**Kick-off: locking pliers with wire cutter**

Fitters, plumbers and garage mechanics want one pocketable tool that grips a nut, pipe, stud or sheet and stays shut when the hand lets go. We will make curved-jaw locking pliers with a wire cutter, for the middle of the market. Price matters, but the tool must feel solid. Plan for 200,000 a year.

What users need:

- Grip anything from thin sheet to 25 mm thick, set by hand without tools. The setting must not creep under load.
- Clamp with at least 3.5 kN at the middle of the jaws after a firm one-hand squeeze of about 200 N.
- Stay locked with the hand off.
- Release with one finger of the same hand, at no more than 100 N under full clamping load. The jaws then open by themselves.
- Cut soft steel wire up to 2 mm.
- Measure no more than 215 mm long when locked shut, to suit the usual tool-roll pocket.
- Pass through an 18 mm gap lying flat, everything included.
- Weigh no more than 350 g.
- Live in damp, oily toolboxes without rusting or seizing.

Nothing else attaches to the tool, and no standard fixes its shape.

We are a hand-tool maker with press, machining and assembly shops. We can call on the usual suppliers: foundries, moulders, heat treaters, platers, forges, wire formers, fastener makers, welding and brazing shops, and powder-metal firms. Tooling can be paid for where the volume carries it.

Please come back with a layout, the sums behind it, and a plain list of what is met, what is missed and what still has to be tested.

# The design

**How much leverage the hand needs**

The brief asks for 3.5 kN from 200 N, a ratio of 17.5. I size the load path for 4 kN. With the work about 35 mm from the pivot, plain pliers would need handles of 17.5 × 35 = 610 mm, against 215 mm allowed. The ratio must therefore rise as the jaws close, and the tool must hold itself shut. A toggle that passes its dead centre does both.

**The toggle and its lengths**

The moving jaw turns on the fixed handle at A. The moving handle turns on the jaw at B, and a link runs from C on that handle to its heel E in the fixed handle. A–B is 26.6 mm, B–C 22.4 mm and C–E 63 mm.

With the toggle 8° short of straight, the link's line passes 22.4 × sin 8° = 3.1 mm from B. A hand 95 mm from B gains 95/3.1 = 31 on the link. The jaw passes on 23.7/34.8 of that, so the ratio is about 21 before friction. Locked, C stands 1.0 mm past the line B–E, so load on the work presses the toggle onto its stop.

At 4 kN on the middle teeth, 34.8 mm from A, the link carries 4.0 × 34.8/23.7 = 5.9 kN. Rivet A sees the 4.0 and 5.9 kN at about 80° to each other, which is 7.7 kN.

**Setting the jaws for different work**

The last 8° of toggle closes the teeth by only about 0.24 mm. A stepped slip joint would need about a hundred steps to cover 25 mm, so the setting has to be continuous. An M8 × 1.25 screw in the end of the fixed handle pushes on the heel. Its lead angle is about 3°, so friction holds it. Its 18 mm of outward stroke brings the locked tips to about 30 mm apart, and 1 mm inward loads the shut jaws.

The heel is round, R5.35, and bears on the screw's flat end and the handle's floor. A pinned slider would add pieces inside a grip only 10.4 mm wide. The cost is a line contact: 5.5 kN over 4 mm gives 0.418 × √(1380 × 210,000/5.35) ≈ 3,100 MPa. Link and screw are therefore hardened C45, and the contact will bed in slightly at the first hard clamps.

**A sheet frame with forged jaws**

A fixed handle forged with its jaw is the obvious rival. A forged trough 15 mm deep needs about 5° of draft, so a 2 mm rim grows to 3.3 mm at the root. The closed grip and the screw's room would still have to be machined. Pressing the jaws from sheet as well would leave teeth on two thin edges.

I split the job. The fixed handle is 2 mm 16MnCr5 sheet, and the jaws are forged 42CrMo4. The fixed jaw's tang fills the 7.2 mm trough and is copper brazed there, keyed by a dimple in each cheek.

The same sheet wraps round to form the screw's collar, 10.8 mm across and 12 mm long. Outside the thread it keeps about 44 mm² of metal, so 5.5 kN gives about 125 MPa. No separate nut is needed.

**Teeth, tips and cutter**

The teeth are 11 mm wide and follow a hollow curve, so round work touches at several points. Finer teeth and a flat at the tip take sheet. The cutter sits 20 to 25.6 mm from A, where the same jaw moment gives about 139 N m/22.8 mm = 6.1 kN. A bevelled edge closes on a 1 mm anvil. Shut, they stand 0.05 mm apart while the tips meet, so the tips stop the empty jaws and spare the edge.

**Letting go with one finger**

Pulling the handles apart under load would take 5.9 kN × 1.36 mm/95 mm = 84 N before friction, and a second hand. A lever inside the moving handle does it instead. Its nose lies under a hump on the link and is also the toggle's stop. The hump presses with 5.9 kN × 1.0/37 = 160 N, 12 mm from the lever's pivot. A finger 50 mm behind the pivot needs 160 × 12/50 = 38 N before friction.

An extension spring then opens the jaws. It is 0.9 mm stainless wire at 1.9 N/mm, stretched 18 mm when the tool is shut: 34 N. Wide open it still pulls about 9 N. Blackened carbon wire would give 2.1 N/mm, but it would rust. A spur on the link meets the moving handle's floor and ends the opening.

**Making 200,000 a year**

- Fixed handle: blanked and pressed to an open trough. With the jaw in place, a closing die turns in the lips, crimps the collar round a mandrel, lances the spring's tab and sinks the dimples. Brazing, drilling, tapping, hardening and plating follow on the joined frame. This asks for one thickness throughout.
- Jaws: drop forged with draft from the middle plane, milled on the flanks and broached straight across. Teeth and cutter are induction hardened.
- Moving handle and release lever: 1.5 mm 16MnCr5, pressed to open channels, pierced and case hardened.
- Link: blanked from 4 mm plate, with a half-sheared lug and a reamed pivot.
- Screw: cold headed, with rolled thread and knurl.

Nothing comes from a catalogue. The spring is wound and the four 23MnB4 rivets are headed to our drawings. All but the spring get 8 µm of nickel; its stainless wire is bought with the thin nickel coat that it is drawn with.

**Putting it together**

1. Finish the brazed frame and hook the spring on its tab.
2. Set the release lever, the link and then the moving jaw in the moving handle, each with its rivet.
3. Feed the heel into the open trough and back under the lips, swing the jaw between the cheeks and set rivet A.
4. Stretch the spring into the jaw's eye.
5. Run in the screw.

**Against the brief**

- Length 215 mm: met, 191 mm locked shut, and 209 mm with the screw 18 mm out.
- 18 mm gap: met, 16 mm over the rivet heads and the knob.
- Mass 350 g: met, 310 g.
- Thin sheet to 25 mm, without tools: the range is met, since the tips meet and lock up to about 30 mm apart. The hold on thick flat work, where the jaws stand 30° or more apart, is to be tested.
- Setting holds: to be tested. The 3° lead angle lets friction hold the screw, but vibration and the heel's bedding in may shift it.
- 3.5 kN from 200 N: to be tested. The pieces are sized for 4 kN, but the squeeze depends on friction and on how far the frame springs.
- Stays locked: to be tested. The 1.0 mm past centre may scatter from 0.6 to 1.4 mm.
- Release at 100 N: missed at the top of that scatter, and to be tested. With friction I estimate 78 N, rising to 87 N as the nose's tip takes over. At 1.4 mm past centre the start takes 0.4 × 38 = 15 N more, about 93 N. The tip then bears about 24 mm from the lever's pivot and 26 mm from C, so there the extra 0.4 mm adds 5.9 kN × 0.4/26 × 24/50 = 44 N, which makes about 130 N. Before tools are ordered, the link's flank must be cut back under the nose's tip, so that the tip takes over at least 0.4 mm later in the toggle's travel.
- Opens by itself: to be tested with the stainless spring and its real initial tension.
- One-hand use: to be tested. Wide open, the handles stand about 110 mm apart near their ends.
- 2 mm wire: to be tested. At 500 MPa such a wire needs about 1.6 kN, but the 6.1 kN comes only near the end of the stroke. Fine strands may need a firm setting because of the 0.05 mm gap.
- Damp and oil: to be tested, on the nickelled pieces above all. The spring is stainless, which costs more than blackened wire and pulls about a tenth less.
- Middle-market cost: not costed.

Weak spots I accept:

- The 2 mm frame keeps the tool light, but I estimate 600 to 640 MPa at its edge at 4 kN, and a lasting bend above about 6 kN.
- The rivets stay soft so that they can be spun, and will wear before the jaws do.
- Only spring and load keep the heel in its corner; the lug just stops it leaving the handle.
- Two coarse teeth on each jaw are blunt: 92° in the middle and 102° next to the fine teeth.

design.py (build123d, millimetres) builds the pieces and their assembly, and ends with product, the parts list, where each made piece names the folder of its shop programs. Its other words: bodies: what moves as one, the first standing still; joins: how the copies of a body hold; joints: a tree, each at 0 in the pose drawn; after: joints that move first; stops: copies that meet at the end of a range; loops: pins that close a linkage; springs: their two ends; order: each copy with the way it comes from, and how far; show: about six seconds of the product at work; set: formed after fitting; yearly: how many are made in a year; spec: the ratings, loads, sizes and flows of such a product; turn: leaves its place by turning.

FILE: design.py
from math import asin, degrees, radians, tan

from build123d import *


# Y runs along the screw from the main pivot, and z = 0 is each flat piece's middle plane.
# An outline is a list of corners, (x, y) or (x, y, radius).
FRAME_SHEET, SHEET = 2, 1.5  # the fixed handle; the moving handle and the release lever
WEB, LINK_T, SIDE_PLAY = 7, 4, 0.1  # the moving jaw and the link, between the handles' walls
TANG = WEB + 2 * SIDE_PLAY  # the fixed jaw fills the trough, so that the copper is drawn into the joint
CHEEK, EAR = TANG / 2 + FRAME_SHEET, TANG / 2 + SHEET  # half of each handle's width over the jaws
WAIST = LINK_T / 2 + SIDE_PLAY + SHEET  # half of the moving handle's width over the link
PIN, SMALL_PIN, PIN_PLAY = 6, 3, 0.15  # rivet holes, and the play that comes off the shanks

# Pivots: A jaw on frame, B handle on jaw, C link on handle, R lever on handle, E the middle of the link's heel
A = (2, 0)
B_ON_JAW, C_ON_HANDLE, R_ON_HANDLE = (25.5, -7.7), (-11.2, 19.4), (-11.9, 69.8)
JAW_TILT, HANDLE_TILT, LEVER_TILT = 9, -8, 13
LINK_LENGTH = 63  # C to E; locked, C stands 1 past the line from B to E
OPEN, RELEASE, FREED = 55, 22, 13  # swing of the toggle, of the lever, and of the toggle under the pressed lever
SCREW_IN, SCREW_OUT = 1, 18  # the screw's stroke: in to load the shut jaws, out to lock on 30 mm

# Jaws: origin at A, tips toward -y; x is measured from the line on which they meet
JAW_LENGTH, JAW_DRAFT, JAW_EDGE = 48, 6, 1.2
JAW_FACE = [(-1.2, -26, 3), (1.5, -32, 5), (-1.2, -39, 6), (-1.2, -JAW_LENGTH, 1.6)]  # before broaching
FIXED_BACK = [(4.3, -JAW_LENGTH, 2), (16.2, -37, 27), (17, -22, 14)]
FIXED_TANG = [(10.7, 6, 1.7), (6.9, 6, 1.7), (7.3, -4, 6), (-1.2, -16.5, 2)]  # runs on under the moving jaw's lobe
TANG_BACK = [(12, -20.4), (20, -19.2), (16, 4.4), (8.5, 4.4)]  # here the tang is rounded to lie on the trough's floor
MOVING_BACK = [(4.3, -JAW_LENGTH, 2), (16.6, -37, 28), (20.8, -19.2, 14), (36.7, -6.6, 6.1), (16.3, 2.3, 10)]
MOVING_LOBE = [(6.6, 0.8, 1), (5.6, 6.2, 4.5), (-6.2, 6.2, 6), (-6.2, -3, 6), (1, -13, 3), (-1.2, -18, 3)]
SIZED_FROM = -26  # from here back the flanks are milled to thickness
PAD_WIDTH, PAD_SLOPE = 11, 25
PAD = [(-6, -27.6), (7, -27.6, 2.5), (8.1, -34, 12), (5.3, -42, 12), (4.9, -52), (-6, -52)]
TOOTH_START, TOOTH_PITCH, TOOTH_DEPTH = -28.2, 2.2, 1.3
CRESTS = [1.9, 2.3, 2.6, 2.5, 1.6, 0.8, 0.5, 0.3]
FINE_TEETH, FINE_PITCH, FINE_DEPTH = 3, 1.2, 0.6
CUTTER_GAP = 0.05  # the flat tips meet and stop the jaw; the cutter shuts as a firm grip springs the jaws
CUTTER_FRONT, FIXED_CUTTER_REAR, MOVING_CUTTER_REAR, THROAT = -25.6, -20, -18, -13.3
CUTTER_REACH, CUTTER_WEB, THROAT_RELIEF = 4.5, 3, 0.3
BEVEL, EDGE_LAND, ANVIL_LAND = 40, 0.2, 1  # a wedge on the fixed jaw, an anvil on the moving one
OVAL_AT, OVAL_SIZE, OVAL_TILT, OVAL_DEPTH = (13.8, -17.6), (14.5, 4.8), 67, 0.6
POCKET_AT, POCKET_D, POCKET_WEB = (15.3, 1.3), 11, 2.6
EYE, EYE_D = (15, -1), 2.8
DIMPLE_ON_JAW, DIMPLE_R, DIMPLE_DEPTH = (-4, -18), 2.6, 1

# Fixed handle: stretches of sections (y, x of the back, half width, radius at the back, depth), from the cheeks to the neck
OPEN_DEPTH = 40  # deeper than the cheeks reach, so that the trough is open
BACK_R = 5.1  # leaves a flat in the grip's floor, as wide as the link's heel
FLARE_START, FLARE_END = (12, -11.7, CHEEK, BACK_R), (60, -7.7, 7.1, BACK_R)
GRIP, GRIP_START, GRIP_END = (-7.4, 7.2, BACK_R, 17), 68, 106
COLLAR_START, COLLAR_END, CORE = 114, 126, 6.8  # the collar is closed on a mandrel of the tapping size of M8
COLLAR_HALF = CORE / 2 + FRAME_SHEET
COLLAR_BACK = (-COLLAR_HALF, COLLAR_HALF, COLLAR_HALF - 0.05)
TROUGH = [[(-24, -14.3, CHEEK, BACK_R), (-12, -14.1, CHEEK, BACK_R), (0, -13, CHEEK, BACK_R), FLARE_START],
          [FLARE_START, (24, -10.6, 5.8, BACK_R), (36, -9.6, 6.2, BACK_R), (48, -8.6, 6.7, BACK_R), FLARE_END]]
TUBE = [[(*FLARE_END, 23), (GRIP_START, *GRIP)],
        [(GRIP_START, *GRIP), (GRIP_END, *GRIP)],
        [(GRIP_END, *GRIP), (110, -7.2, 7, 5.4, 16), (COLLAR_START, *COLLAR_BACK, 11)]]
# The collar is crimped shut to a round back and four flats of a hexagon, each as thick as the sheet, and tapped
COLLAR_FLAT, COLLAR_CORNER = 2 * COLLAR_HALF * tan(radians(30)), 3
COLLAR = [COLLAR_BACK, (COLLAR_FLAT / 2, COLLAR_HALF, COLLAR_CORNER), (COLLAR_FLAT, 0, COLLAR_CORNER),
          (COLLAR_FLAT / 2, -COLLAR_HALF, COLLAR_CORNER), (-COLLAR_HALF, -COLLAR_HALF, COLLAR_BACK[2])]
SLOT, SLOT_END, SEAM = LINK_T + 0.6, 113, 0.04
CHEEK_EDGE = [(-20, -22.4), (-3, -22.4, 25), (13.6, -16.6, 9.5), (5.6, 28, 150), (7, 62, 20)]
LIP_START, LIP_END = 71, 100
NECK_RELIEF = [(5.5, 105, 3), (5.5, 110, 2)]
TAB_FOOT, TAB_ROOT, TAB_LENGTH, TAB_WIDTH, TAB_RISE = -8, 55, 8, 2, 50  # the spring's anchor, lanced from the floor

# Moving handle: origin at B; stretches of sections (y, x of the back, half width). Its waist guides the link at C
HANDLE_HALF, HANDLE_CORNER = 5.8, 4.5
EAR_END, WAIST_START, WAIST_END, GRASP_START = (7.2, 7, EAR), (9, 6.4, WAIST), (25, 1, WAIST), (47, -3.6, HANDLE_HALF)
CHANNEL = [[(-8, 16, EAR), EAR_END], [EAR_END, WAIST_START], [WAIST_START, WAIST_END],
           [WAIST_END, (30, -0.6, 3.85), (36, -2.2, 4.7), (42, -3.3, 5.55), GRASP_START],
           [GRASP_START, *[(y, x, HANDLE_HALF) for y, x in ((53, -3.4), (62, -2.3), (75, -0.4), (90, 1.7), (110, 3.2), (130, 2.7))]]]
HANDLE_EDGE = [(14, 9), (2.5, 9, 2), (6.1, 2.2, 6), (6.1, -6.1, 6), (-3.5, -6.1, 6), (-18.4, 20.5, 12),
               (-15.3, 73, 14), (-3.8, 95, 55), (-0.6, 124.6, 4), (14, 127)]

# Release lever: origin at R; the spoon's sections are (y, half width, corner radius)
LEVER_FLOOR, LEVER_HALF, LEVER_CORNER = 3.8, HANDLE_HALF - SHEET - 0.2, 3
LEVER_NOSE = [(0.6, -27), (LEVER_FLOOR, -14, 15)]  # lies on the handle's floor, under the link's hump
SPOON = [(16, LEVER_HALF, LEVER_CORNER), (28, 4.3, 3.5), (40, 4.9, 4.4), (52, 5.2, 4.9), (64, 5.2, 4.9)]
LEVER_EDGE = [(8, -24), (-0.9, -24, 1), (-0.5, -14, 10), (-3.5, -4, 8), (-3.5, 3, 8), (-0.3, 15, 40),
              (-2.9, 47, 45), (0.6, 59, 4), (8, 59.5)]

# Toggle link: origin at C, E on +y
LINK_BOSS, LINK_BACK = 5.5, 5  # round C; the back is lower, to clear the spring
SPRING_NOTCH = [(-4.4, 34.6, 2), (-1.5, 31.5, 5), (-1.7, 24.5, 5), (-4.7, 21.6, 2)]
SPUR = (-2, -16.2, 2)  # too long to pass the handle's floor, it stops the pliers wide open
# The hump stops the toggle on the lever, 12 from R, for a light release; past centre the lever's tip lifts its flank
HUMP = [(LINK_BOSS, 16, 8), (20.2, 31.5, 6), (23.7, 38, 2), (11, 32, 3), (2.8, 41, 12)]
HEEL_R = -GRIP[0] - FRAME_SHEET - 0.05  # round about E: it rides on the fixed handle's floor and bears on the screw's end
HEEL = [(HEEL_R, LINK_LENGTH - 3, 10), (HEEL_R, LINK_LENGTH + HEEL_R, HEEL_R - 0.01), (-HEEL_R, LINK_LENGTH + HEEL_R, HEEL_R - 0.01),
        (-HEEL_R, LINK_LENGTH - 3, 10), (-3.7, LINK_LENGTH - 10, 20)]
LINK_EDGE = [*SPRING_NOTCH, (-LINK_BACK, -1.5, 8), SPUR, (LINK_BOSS, -1.5, 8), *HUMP, *HEEL]
LUG_D, LUG_HEIGHT = 5, 2  # half sheared from the heel, it runs under the slot's lip as a swaged head would

# Adjusting screw: ISO metric M8 x 1.25
THREAD, PITCH = 8, 1.25
KNOB_D, KNOB_LENGTH, KNOB_CHAMFER, KNOB_AT = 16, 9, 0.6, 134.3
KNURL_TEETH, KNURL_ROWS, KNURL_DEPTH = 24, 7, 0.4
TIP_D, TIP_LENGTH = 6, 8  # plain and flat-ended

SPRING_D, SPRING_WIRE = 5.2, 0.9
SPRING_COILS, SPRING_FREE = 40, 43.5

# Rivets: hole, head diameter, head height, grip
RIVETS = {"A": (PIN, 8.5, 2.4, 2 * CHEEK), "B": (PIN, 7.5, 2.9, 2 * EAR),
          "C": (PIN, 7.5, 2.9, 2 * WAIST), "R": (SMALL_PIN, 4.8, 2.2, 2 * HANDLE_HALF)}

# Where the pieces lie
FRAME = Pos(Z=KNOB_D / 2)
JAW = FRAME * Pos(A) * Rot(Z=JAW_TILT)
HANDLE = Pos((JAW * Pos(B_ON_JAW)).position) * Rot(Z=HANDLE_TILT)
LEVER = HANDLE * Pos(R_ON_HANDLE) * Rot(Z=LEVER_TILT)
B, C, R = HANDLE.position, (HANDLE * Pos(C_ON_HANDLE)).position, LEVER.position
LINK = Pos(C) * Rot(Z=degrees(asin(C.X / LINK_LENGTH)))
E = (LINK * Pos(0, LINK_LENGTH)).position
SCREW_LENGTH = KNOB_AT - E.Y - HEEL_R
DIMPLE = (FRAME.inverse() * JAW * Pos(DIMPLE_ON_JAW)).position
TAB = Pos(TAB_FOOT, TAB_ROOT) * Rot(Z=-TAB_RISE)
EYE_AT, ANCHOR = (JAW * Pos(EYE)).position, (FRAME * TAB * Pos(0, TAB_LENGTH * 2 / 3)).position
PULL = (ANCHOR - EYE_AT).normalized()
SPRING_FROM, SPRING_TO = EYE_AT + PULL * (EYE_D / 2 - 1.3 * SPRING_WIRE), ANCHOR + PULL * SPRING_WIRE
SPRING_LENGTH = (SPRING_TO - SPRING_FROM).length
FROM_CORNER = (Align.MIN, Align.MIN, Align.CENTER)


def outline(corners, side=1):
    """A face from its corners; side = -1 mirrors it."""
    with BuildSketch(mode=Mode.PRIVATE) as sketch:
        with BuildLine():
            FilletPolyline([(side * c[0], c[1]) for c in corners], radius=[sum(c[2:]) for c in corners], close=True)
        make_face()
    face = sketch.face()
    return face if face.normal_at().Z > 0 else -face


def drafted(face, z, height, angle):
    """A face, raised by z and drawn out by height; its walls lean by angle."""
    face = Pos(Z=z) * face
    with BuildPart(mode=Mode.PRIVATE) as prism:
        extrude(face, height)
        draft([f for f in prism.faces() if abs(f.normal_at().Z) < 0.1], Plane.XY.offset(face.center().Z), angle)
    return prism.part


def half_jaw(back, side, thickness, cutter_rear, stock):
    """The upper half of a forged jaw: web, cutter recess and raised pad, with stock on the flanks that are machined."""
    rim, pad_top = outline(JAW_FACE + back, side), PAD_WIDTH / 2 + stock
    with BuildPart(mode=Mode.PRIVATE) as recess:
        floor = [(-4, TOOTH_START - 2), (CUTTER_REACH, TOOTH_START - 2), (CUTTER_REACH, cutter_rear, 1), (-4, cutter_rear)]
        add(drafted(outline(floor, side), CUTTER_WEB / 2, WEB / 2, -PAD_SLOPE))
        fillet(recess.edges().group_by(Axis.Z)[0], 0.8)
    with BuildPart(mode=Mode.PRIVATE) as jaw:
        add(drafted(rim, 0, thickness / 2, JAW_DRAFT))
        fillet(jaw.edges().group_by(Axis.Z)[-1], JAW_EDGE)
        if stock:
            flank = jaw.faces().sort_by(Axis.Z)[-1].split(Plane.XZ.offset(-SIZED_FROM - 0.3), keep=Keep.BOTTOM)
            add(drafted(flank, 0, stock, JAW_DRAFT))
        add(recess.part, mode=Mode.SUBTRACT)
        add(drafted(outline(PAD, side), pad_top, -pad_top, PAD_SLOPE) & drafted(rim, 0, pad_top + 1, JAW_DRAFT))
    return jaw.part


def fixed_forging(stock=0):
    trough = JAW.inverse() * FRAME * lofted(TROUGH[:1], trough_section, FRAME_SHEET + 0.03)
    with BuildPart(mode=Mode.PRIVATE) as jaw:
        add(half_jaw(FIXED_BACK + FIXED_TANG, -1, TANG, FIXED_CUTTER_REAR, stock))
        add(drafted(outline(TANG_BACK, -1), 0, TANG / 2 - 0.3, JAW_DRAFT) & trough)
        with Locations((*DIMPLE_ON_JAW, TANG / 2 + DIMPLE_R - DIMPLE_DEPTH)):
            Sphere(DIMPLE_R + 0.02, mode=Mode.SUBTRACT)  # seat for the handle's dimple
        mirror(about=Plane.XY)
    return jaw.part


def moving_forging(stock=0):
    with BuildPart(mode=Mode.PRIVATE) as jaw:
        add(half_jaw(MOVING_BACK + MOVING_LOBE, 1, WEB, MOVING_CUTTER_REAR, stock))
        with BuildSketch(Plane.XY.offset(WEB / 2 - OVAL_DEPTH)), Locations(OVAL_AT):
            SlotOverall(*OVAL_SIZE, rotation=OVAL_TILT)
        extrude(amount=WEB / 2, taper=-PAD_SLOPE, mode=Mode.SUBTRACT)
        with BuildPart(mode=Mode.SUBTRACT) as pocket:  # thins the web for the spring's hook
            with BuildSketch(Plane.XY.offset(POCKET_WEB / 2)), Locations(POCKET_AT):
                Circle(POCKET_D / 2)
            extrude(amount=WEB / 2, taper=-PAD_SLOPE)
            fillet(pocket.edges().sort_by(Axis.Z)[0], 2)
        mirror(about=Plane.XY)  # the far side is the same
    return jaw.part


def teeth():
    """What the broach takes away: the cutter's face, coarse teeth on a hollow curve, fine teeth at the tip."""
    points = [(-4, THROAT), (THROAT_RELIEF, THROAT), (CUTTER_GAP / 2, FIXED_CUTTER_REAR), (CUTTER_GAP / 2, CUTTER_FRONT),
              (CRESTS[0], TOOTH_START + TOOTH_PITCH / 2)]
    y = TOOTH_START
    for crest, following in zip(CRESTS, CRESTS[1:]):
        points += [(crest, y), ((crest + following) / 2 + TOOTH_DEPTH, y - TOOTH_PITCH / 2)]
        y -= TOOTH_PITCH
    points.append((CRESTS[-1], y))
    for _ in range(FINE_TEETH):
        points += [(FINE_DEPTH, y - FINE_PITCH / 2), (0, y - FINE_PITCH)]
        y -= FINE_PITCH
    return points + [(0, -JAW_LENGTH - 2), (-4, -JAW_LENGTH - 2)]


def cutter_bevels(side, rear, land):
    """The two wedges that are ground off a cutting edge."""
    x, z, rise = CUTTER_GAP / 2, land / 2, CUTTER_WEB / 2
    wedge = outline([(x, z), (x + rise / tan(radians(BEVEL)), z + rise), (x, z + rise)], side)
    with BuildPart(mode=Mode.PRIVATE) as bevels:
        extrude(Plane.XZ.offset(-rear) * wedge, rear - CUTTER_FRONT)
        mirror(about=Plane.XY)
    return bevels.part


def make_fixed_jaw():
    with BuildPart() as jaw:
        add(fixed_forging())
        extrude(outline(teeth(), -1), PAD_WIDTH, both=True, mode=Mode.SUBTRACT)
        add(cutter_bevels(-1, FIXED_CUTTER_REAR, EDGE_LAND), mode=Mode.SUBTRACT)
    return jaw.part


def make_moving_jaw():
    with BuildPart() as jaw:
        add(moving_forging())
        extrude(outline(teeth()), PAD_WIDTH, both=True, mode=Mode.SUBTRACT)
        add(cutter_bevels(1, MOVING_CUTTER_REAR, ANVIL_LAND), mode=Mode.SUBTRACT)
        with Locations((0, 0), B_ON_JAW):
            Hole(PIN / 2)
        with Locations(EYE):
            Hole(EYE_D / 2)
    return jaw.part


def trough_section(y, back, half, corner, depth=OPEN_DEPTH, wall=0):
    """A section of the fixed handle, less wall."""
    x0, x1, z = back + wall, back + depth - wall, half - wall
    return Plane.XZ.offset(-y) * outline([(x0, z, corner - wall), (x0, -z, corner - wall), (x1, -z, z - 0.1), (x1, z, z - 0.1)])


def channel_section(y, back, half, wall=0):
    """A section of the moving handle, less wall; at the ears' step it lies further forward, to keep the thickness."""
    x, z, corner = back - wall, half - wall, min(HANDLE_CORNER, half - 0.05) - wall
    y -= wall / 3 if y <= WAIST_START[0] else 0
    return Plane.XZ.offset(-y) * outline([(x, -z, corner), (x, z, corner), (-OPEN_DEPTH + wall, z), (-OPEN_DEPTH + wall, -z)])


def lofted(stretches, section, wall):
    """A handle as a solid, or with wall the room in it."""
    sections = [[section(*row, wall=wall) for row in rows] for rows in stretches]
    with BuildPart(mode=Mode.PRIVATE) as body:
        for faces in sections:
            loft(faces)
    return body.part


def fixed_edge(lip=10, collar=10):
    """The fixed handle's side outline; lip and collar are how far those walls may reach in x."""
    return CHEEK_EDGE + [(lip, LIP_START), (lip, LIP_END), *NECK_RELIEF, (collar, COLLAR_START), (collar, COLLAR_END), (-20, COLLAR_END)]


def make_fixed_handle():
    with BuildPart() as handle:
        add(lofted(TROUGH + TUBE, trough_section, 0))
        add(lofted(TROUGH + TUBE, trough_section, FRAME_SHEET), mode=Mode.SUBTRACT)
        with BuildSketch(Plane.XZ.offset(-COLLAR_END)):
            add(outline(COLLAR))
        extrude(amount=COLLAR_END - COLLAR_START)
        with BuildSketch(Plane.XZ.offset(-COLLAR_END)):  # the thread runs out in the neck
            Circle(THREAD / 2)
        extrude(amount=COLLAR_END - GRIP_END, mode=Mode.SUBTRACT)
        extrude(outline(fixed_edge()), KNOB_D, both=True, mode=Mode.INTERSECT)
        Box(KNOB_D, SLOT_END, SLOT, align=FROM_CORNER, mode=Mode.SUBTRACT)  # passes the link
        Box(KNOB_D, COLLAR_END, SEAM, align=FROM_CORNER, mode=Mode.SUBTRACT)  # where the collar's edges meet; the braze fills it
        with Locations((TAB_FOOT - 3, TAB_ROOT)):
            Box(6, TAB_LENGTH, TAB_WIDTH, align=FROM_CORNER, mode=Mode.SUBTRACT)
        with Locations(TAB):
            Box(FRAME_SHEET, TAB_LENGTH, TAB_WIDTH, align=FROM_CORNER)
        with Locations(A):
            Hole(PIN / 2)
        with BuildPart():  # a dimple in each cheek keys the fixed jaw's tang
            with Locations(DIMPLE + (0, 0, TANG / 2 + DIMPLE_R - DIMPLE_DEPTH)):
                Sphere(DIMPLE_R)
            split(bisect_by=Plane.XY.offset(CHEEK - FRAME_SHEET / 2), keep=Keep.BOTTOM)
            mirror(about=Plane.XY)
        with Locations([DIMPLE + (0, 0, side * (CHEEK + DIMPLE_R - DIMPLE_DEPTH)) for side in (1, -1)]):
            Sphere(DIMPLE_R, mode=Mode.SUBTRACT)
    return handle.part


def handle_body(wall):
    """The moving handle as a solid, or with wall the room in it: ears stepped out to the jaw, a waist at the link, a wider grip."""
    return lofted(CHANNEL, channel_section, wall)


def make_moving_handle():
    with BuildPart() as handle:
        add(handle_body(0))
        add(handle_body(SHEET), mode=Mode.SUBTRACT)
        extrude(outline(HANDLE_EDGE), KNOB_D, both=True, mode=Mode.INTERSECT)
        with Locations((0, 0), C_ON_HANDLE):
            Hole(PIN / 2)
        with Locations(R_ON_HANDLE):
            Hole(SMALL_PIN / 2)
    return handle.part


def lever_body(wall):
    """The release lever as a solid, or with wall the room in it: bent nose, straight channel, spoon."""
    spoon_start = SPOON[0][0]
    profile = outline([*LEVER_NOSE, (LEVER_FLOOR, spoon_start + 5), (-OPEN_DEPTH, spoon_start + 5), (-OPEN_DEPTH, LEVER_NOSE[0][1])])
    with BuildPart(mode=Mode.PRIVATE) as lever:
        extrude(offset(profile, -wall, mode=Mode.PRIVATE) if wall else profile, LEVER_HALF - wall, both=True)
        rims = lever.edges().filter_by(Plane.XY)
        fillet([e for e in rims if abs(e.tangent_at(0.5).Y) > 0.5 and e.center().X > -5], LEVER_CORNER - wall)
        split(bisect_by=Plane.XZ.offset(-spoon_start))
        for y, half, corner in SPOON:
            with BuildSketch(Plane.XZ.offset(-y)), Locations((LEVER_FLOOR - OPEN_DEPTH / 2, 0)):
                RectangleRounded(OPEN_DEPTH - 2 * wall, 2 * (half - wall), corner - wall)
        loft()
    return lever.part


def make_release_lever():
    with BuildPart() as lever:
        add(lever_body(0))
        add(lever_body(SHEET), mode=Mode.SUBTRACT)
        extrude(outline(LEVER_EDGE), KNOB_D, both=True, mode=Mode.INTERSECT)
        Hole(SMALL_PIN / 2)
    return lever.part


def make_toggle_link():
    with BuildPart() as link:
        extrude(outline(LINK_EDGE), LINK_T / 2, both=True)
        Hole(PIN / 2)
        with Locations((0, LINK_LENGTH, LINK_T / 2 + LUG_HEIGHT / 2)):
            Cylinder(LUG_D / 2, LUG_HEIGHT)
        with Locations((0, LINK_LENGTH, -LINK_T / 2 + LUG_HEIGHT / 2)):
            Cylinder(LUG_D / 2, LUG_HEIGHT, mode=Mode.SUBTRACT)
    return link.part


def plain_screw():
    """The screw before its knob is knurled; origin under the knob."""
    shank, tip, knob, face = THREAD / 2, TIP_D / 2, KNOB_D / 2, KNOB_D / 2 - KNOB_CHAMFER
    end, thread_end = -SCREW_LENGTH, TIP_LENGTH - SCREW_LENGTH
    with BuildPart(mode=Mode.PRIVATE) as screw:
        with BuildSketch(Plane.XZ):
            add(outline([(0, end), (tip, end, 0.3), (tip, thread_end - 2), (shank, thread_end), (shank, 0, 0.6), (face, 0),
                         (knob, KNOB_CHAMFER), (knob, KNOB_LENGTH - KNOB_CHAMFER), (face, KNOB_LENGTH), (0, KNOB_LENGTH)]))
        revolve()
    return screw.part

def make_adjusting_screw():
    root, band = KNOB_D / 2 - KNURL_DEPTH, KNOB_LENGTH - 2 * KNOB_CHAMFER - 0.2
    step = band / (KNURL_ROWS + 1)
    with BuildPart() as diamond:
        with BuildSketch(Plane.YZ.offset(-0.1)):
            RegularPolygon(0.95 * step, 4)
        extrude(amount=KNURL_DEPTH + 0.1, taper=45)
    with BuildPart() as screw:
        add(plain_screw())
        with BuildSketch(Plane.XZ), Locations((KNOB_D / 2, KNOB_LENGTH / 2)):
            Trapezoid(band, KNURL_DEPTH, 45, rotation=90, align=(Align.CENTER, Align.MIN))
        revolve(mode=Mode.SUBTRACT)
        for row in range(KNURL_ROWS):
            with Locations((0, 0, (KNOB_LENGTH - band) / 2 + (row + 1) * step)), PolarLocations(root, KNURL_TEETH, row * 180 / KNURL_TEETH):
                add(diamond.part)
    return screw.part


def make_spring():
    """At its fitted length: the coils as a plain tube, and a hook at each end."""
    outer, hook = SPRING_D / 2, SPRING_D - SPRING_WIRE
    with BuildPart() as spring:
        with BuildSketch(Plane.XY.offset(hook - SPRING_WIRE / 2)):
            Circle(outer)
            Circle(outer - SPRING_WIRE, mode=Mode.SUBTRACT)
        extrude(amount=SPRING_LENGTH - 2 * hook + SPRING_WIRE)
        with Locations((0, 0, outer), (0, 0, SPRING_LENGTH - outer)):
            Torus(hook / 2, SPRING_WIRE / 2, rotation=(90, 0, 0))
    return spring.part


def make_rivet(name):
    """As set, with a dome at each end."""
    hole, head, height, grip = RIVETS[name]
    shank = hole - PIN_PLAY
    with BuildPart() as rivet:
        with BuildSketch(Plane.XZ):
            with BuildLine():
                Polyline((0, grip / 2 + height), (0, 0), (shank / 2, 0), (shank / 2, grip / 2), (head / 2, grip / 2))
                TangentArc((0, grip / 2 + height), (head / 2, grip / 2), tangent=(1, 0))
            make_face()
        revolve()
        mirror(about=Plane.XY)  # the far head is the same
    return rivet.part


if __name__ == "__main__":
    assembly = Compound(children=[
        FRAME * make_fixed_handle(),  # Fixed handle-1
        JAW * make_fixed_jaw(),  # Fixed jaw-1
        JAW * make_moving_jaw(),  # Moving jaw-1
        HANDLE * make_moving_handle(),  # Moving handle-1
        LEVER * make_release_lever(),  # Release lever-1
        LINK * make_toggle_link(),  # Toggle link-1
        FRAME * Pos(0, KNOB_AT) * Rot(X=-90) * make_adjusting_screw(),  # Adjusting screw-1
        Plane(SPRING_FROM, (0, 0, 1), PULL).location * make_spring(),  # Spring-1
        JAW * make_rivet("A"),  # Rivet A-1
        HANDLE * make_rivet("B"),  # Rivet B-1
        LINK * make_rivet("C"),  # Rivet C-1
        LEVER * make_rivet("R"),  # Rivet R-1
    ])

UP, ALONG = [0, 0, 1], [0, 1, 0]
ALLOY = "alloy steel 42CrMo4"
CASED, CARBON, HEADED = "case-hardening steel 16MnCr5", "steel C45", "bolt steel 23MnB4"
M8 = {"d": THREAD, "pitch": PITCH}
CLAMP, BITE = 4000, (JAW * Pos(0, TOOTH_START - 3 * TOOTH_PITCH)).position  # newtons on the work, at the middle teeth

product = {
    "name": "Curved-jaw locking pliers",
    "yearly": 200000,
    "pieces": {
        "Fixed handle": {"folder": "fixed_handle", "material": CASED, "finish": "nickel", "set": True,
                         "threads": [{"male": False, **M8, "from": [0, COLLAR_START, 0], "to": [0, COLLAR_END, 0]}]},
        "Fixed jaw": {"folder": "fixed_jaw", "material": ALLOY, "finish": "nickel"},
        "Moving jaw": {"folder": "moving_jaw", "material": ALLOY, "finish": "nickel"},
        "Moving handle": {"folder": "moving_handle", "material": CASED, "finish": "nickel"},
        "Release lever": {"folder": "release_lever", "material": CASED, "finish": "nickel"},
        "Toggle link": {"folder": "toggle_link", "material": CARBON, "finish": "nickel"},
        "Adjusting screw": {"folder": "adjusting_screw", "material": CARBON, "finish": "nickel",
                            "threads": [{"male": True, **M8, "from": [0, 0, TIP_LENGTH - SCREW_LENGTH], "to": [0, 0, -2 * PITCH]}]},
        "Spring": {"folder": "spring", "material": "stainless spring steel 1.4310", "finish": "nickel"},
        **{f"Rivet {name}": {"folder": f"rivet_{name.lower()}", "material": HEADED, "finish": "nickel", "set": True} for name in RIVETS},
    },
    "bodies": {
        "frame": ["Fixed handle-1", "Fixed jaw-1", "Rivet A-1"],
        "jaw": ["Moving jaw-1"],
        "handle": ["Moving handle-1", "Rivet B-1", "Rivet C-1", "Rivet R-1"],
        "link": ["Toggle link-1"],
        "lever": ["Release lever-1"],
        "screw": ["Adjusting screw-1"],
    },
    "joins": [["Fixed jaw-1", "Fixed handle-1", "braze"],  # copper, in a furnace; it shuts the collar's seam too
              ["Rivet A-1", "Fixed handle-1", "stake"], *[[f"Rivet {name}-1", "Moving handle-1", "stake"] for name in "BCR"]],  # spun
    "joints": [
        # Jaw and handle take their ranges from the four-bar loop.
        {"name": "jaw", "type": "hinge", "on": "frame", "moves": "jaw", "at": JAW.position, "axis": UP},
        {"name": "handle", "type": "hinge", "on": "jaw", "moves": "handle", "at": B, "axis": UP},
        {"name": "toggle", "type": "hinge", "on": "handle", "moves": "link", "at": C, "axis": UP, "range": [0, OPEN]},
        {"name": "release", "type": "hinge", "on": "handle", "moves": "lever", "at": R, "axis": [0, 0, -1],
         "range": [0, RELEASE], "after": {"toggle": FREED}},
        # The screw is set with the toggle open, and its thread holds the setting.
        # It has no retainer and winds right out; the range is its working stroke only
        {"name": "adjust", "type": "screw", "on": "frame", "moves": "screw", "at": E, "axis": ALONG, "pitch": PITCH,
         "range": [-360 * SCREW_IN / PITCH, 360 * SCREW_OUT / PITCH], "after": {"toggle": OPEN}},
    ],
    # The round heel turns in the corner between the screw's end and the handle's floor, where spring and load keep it
    "loops": [{"between": ["link", "screw"], "type": "ball", "at": E, "axis": UP}],
    "stops": [{"joint": "toggle", "at": 0, "between": ["Toggle link-1", "Release lever-1"]},
              {"joint": "toggle", "at": OPEN, "between": ["Toggle link-1", "Moving handle-1"]},
              {"joint": "release", "at": 0, "between": ["Release lever-1", "Moving handle-1"]},
              {"joint": "release", "at": RELEASE, "between": ["Release lever-1", "Moving handle-1"]}],
    "springs": [{"copy": "Spring-1", "from": ["jaw", SPRING_FROM], "to": ["frame", SPRING_TO]}],
    "order": [
        # The jaw goes into the open trough, which is then closed, brazed, tapped, hardened and plated.
        {"group": "frame", "steps": [{"put": ["Fixed handle-1"]}, {"put": ["Fixed jaw-1"], "from": [0, -1, 0], "travel": 35}]},
        {"put": ["@frame"]},
        # The spring goes on the tab now, and is stretched into the jaw's eye once rivet A is set
        {"put": ["Spring-1"], "from": [1, 0, 0], "travel": 20},
        {"group": "linkage", "steps": [{"put": ["Moving handle-1"]},
                                       {"put": ["Release lever-1"], "from": [-1, 0, 0], "travel": 25},
                                       {"put": ["Rivet R-1"], "from": UP, "travel": 20},
                                       {"put": ["Toggle link-1"], "from": [-1, 0, 0], "travel": 25},
                                       {"put": ["Rivet C-1"], "from": UP, "travel": 20},
                                       {"put": ["Moving jaw-1"], "from": [0, -1, 0], "travel": 25},
                                       {"put": ["Rivet B-1"], "from": UP, "travel": 20}]},
        # The heel goes into the open trough and back under the lips; then the jaw swings in between the cheeks.
        {"put": ["@linkage"], "turn": {"at": E, "axis": UP, "angle": 9}, "path": [[2, -8, 0], [4.5, -6, 0], [40, 0, 0]]},
        {"put": ["Rivet A-1"], "from": UP, "travel": 20},
        {"put": ["Adjusting screw-1"], "from": ALONG, "travel": 55},
    ],
    "show": [{"move": {"release": RELEASE, "toggle": FREED}, "seconds": 0.6}, {"move": {"release": 0, "toggle": OPEN}, "seconds": 0.6},
             {"move": {"adjust": 2880, "toggle": OPEN}, "seconds": 1.3}, {"move": {"toggle": 0}, "seconds": 0.9},
             {"move": {"release": RELEASE, "toggle": FREED}, "seconds": 0.6}, {"move": {"release": 0, "toggle": OPEN}, "seconds": 0.5},
             {"move": {"adjust": 0, "toggle": OPEN}, "seconds": 1.1}, {"move": {"toggle": 0}, "seconds": 0.8}],
    "spec": {"size": [63, 190, 16], "grams": 310,
             "work": [{"drive": "toggle", "by": "hand", "out": "jaw", "travel": 15}],
             "loads": [{"on": "Moving jaw-1", "newtons": CLAMP, "way": [1, 0, 0], "at": BITE},
                       {"on": "Fixed jaw-1", "newtons": CLAMP, "way": [-1, 0, 0], "at": BITE}]},
}
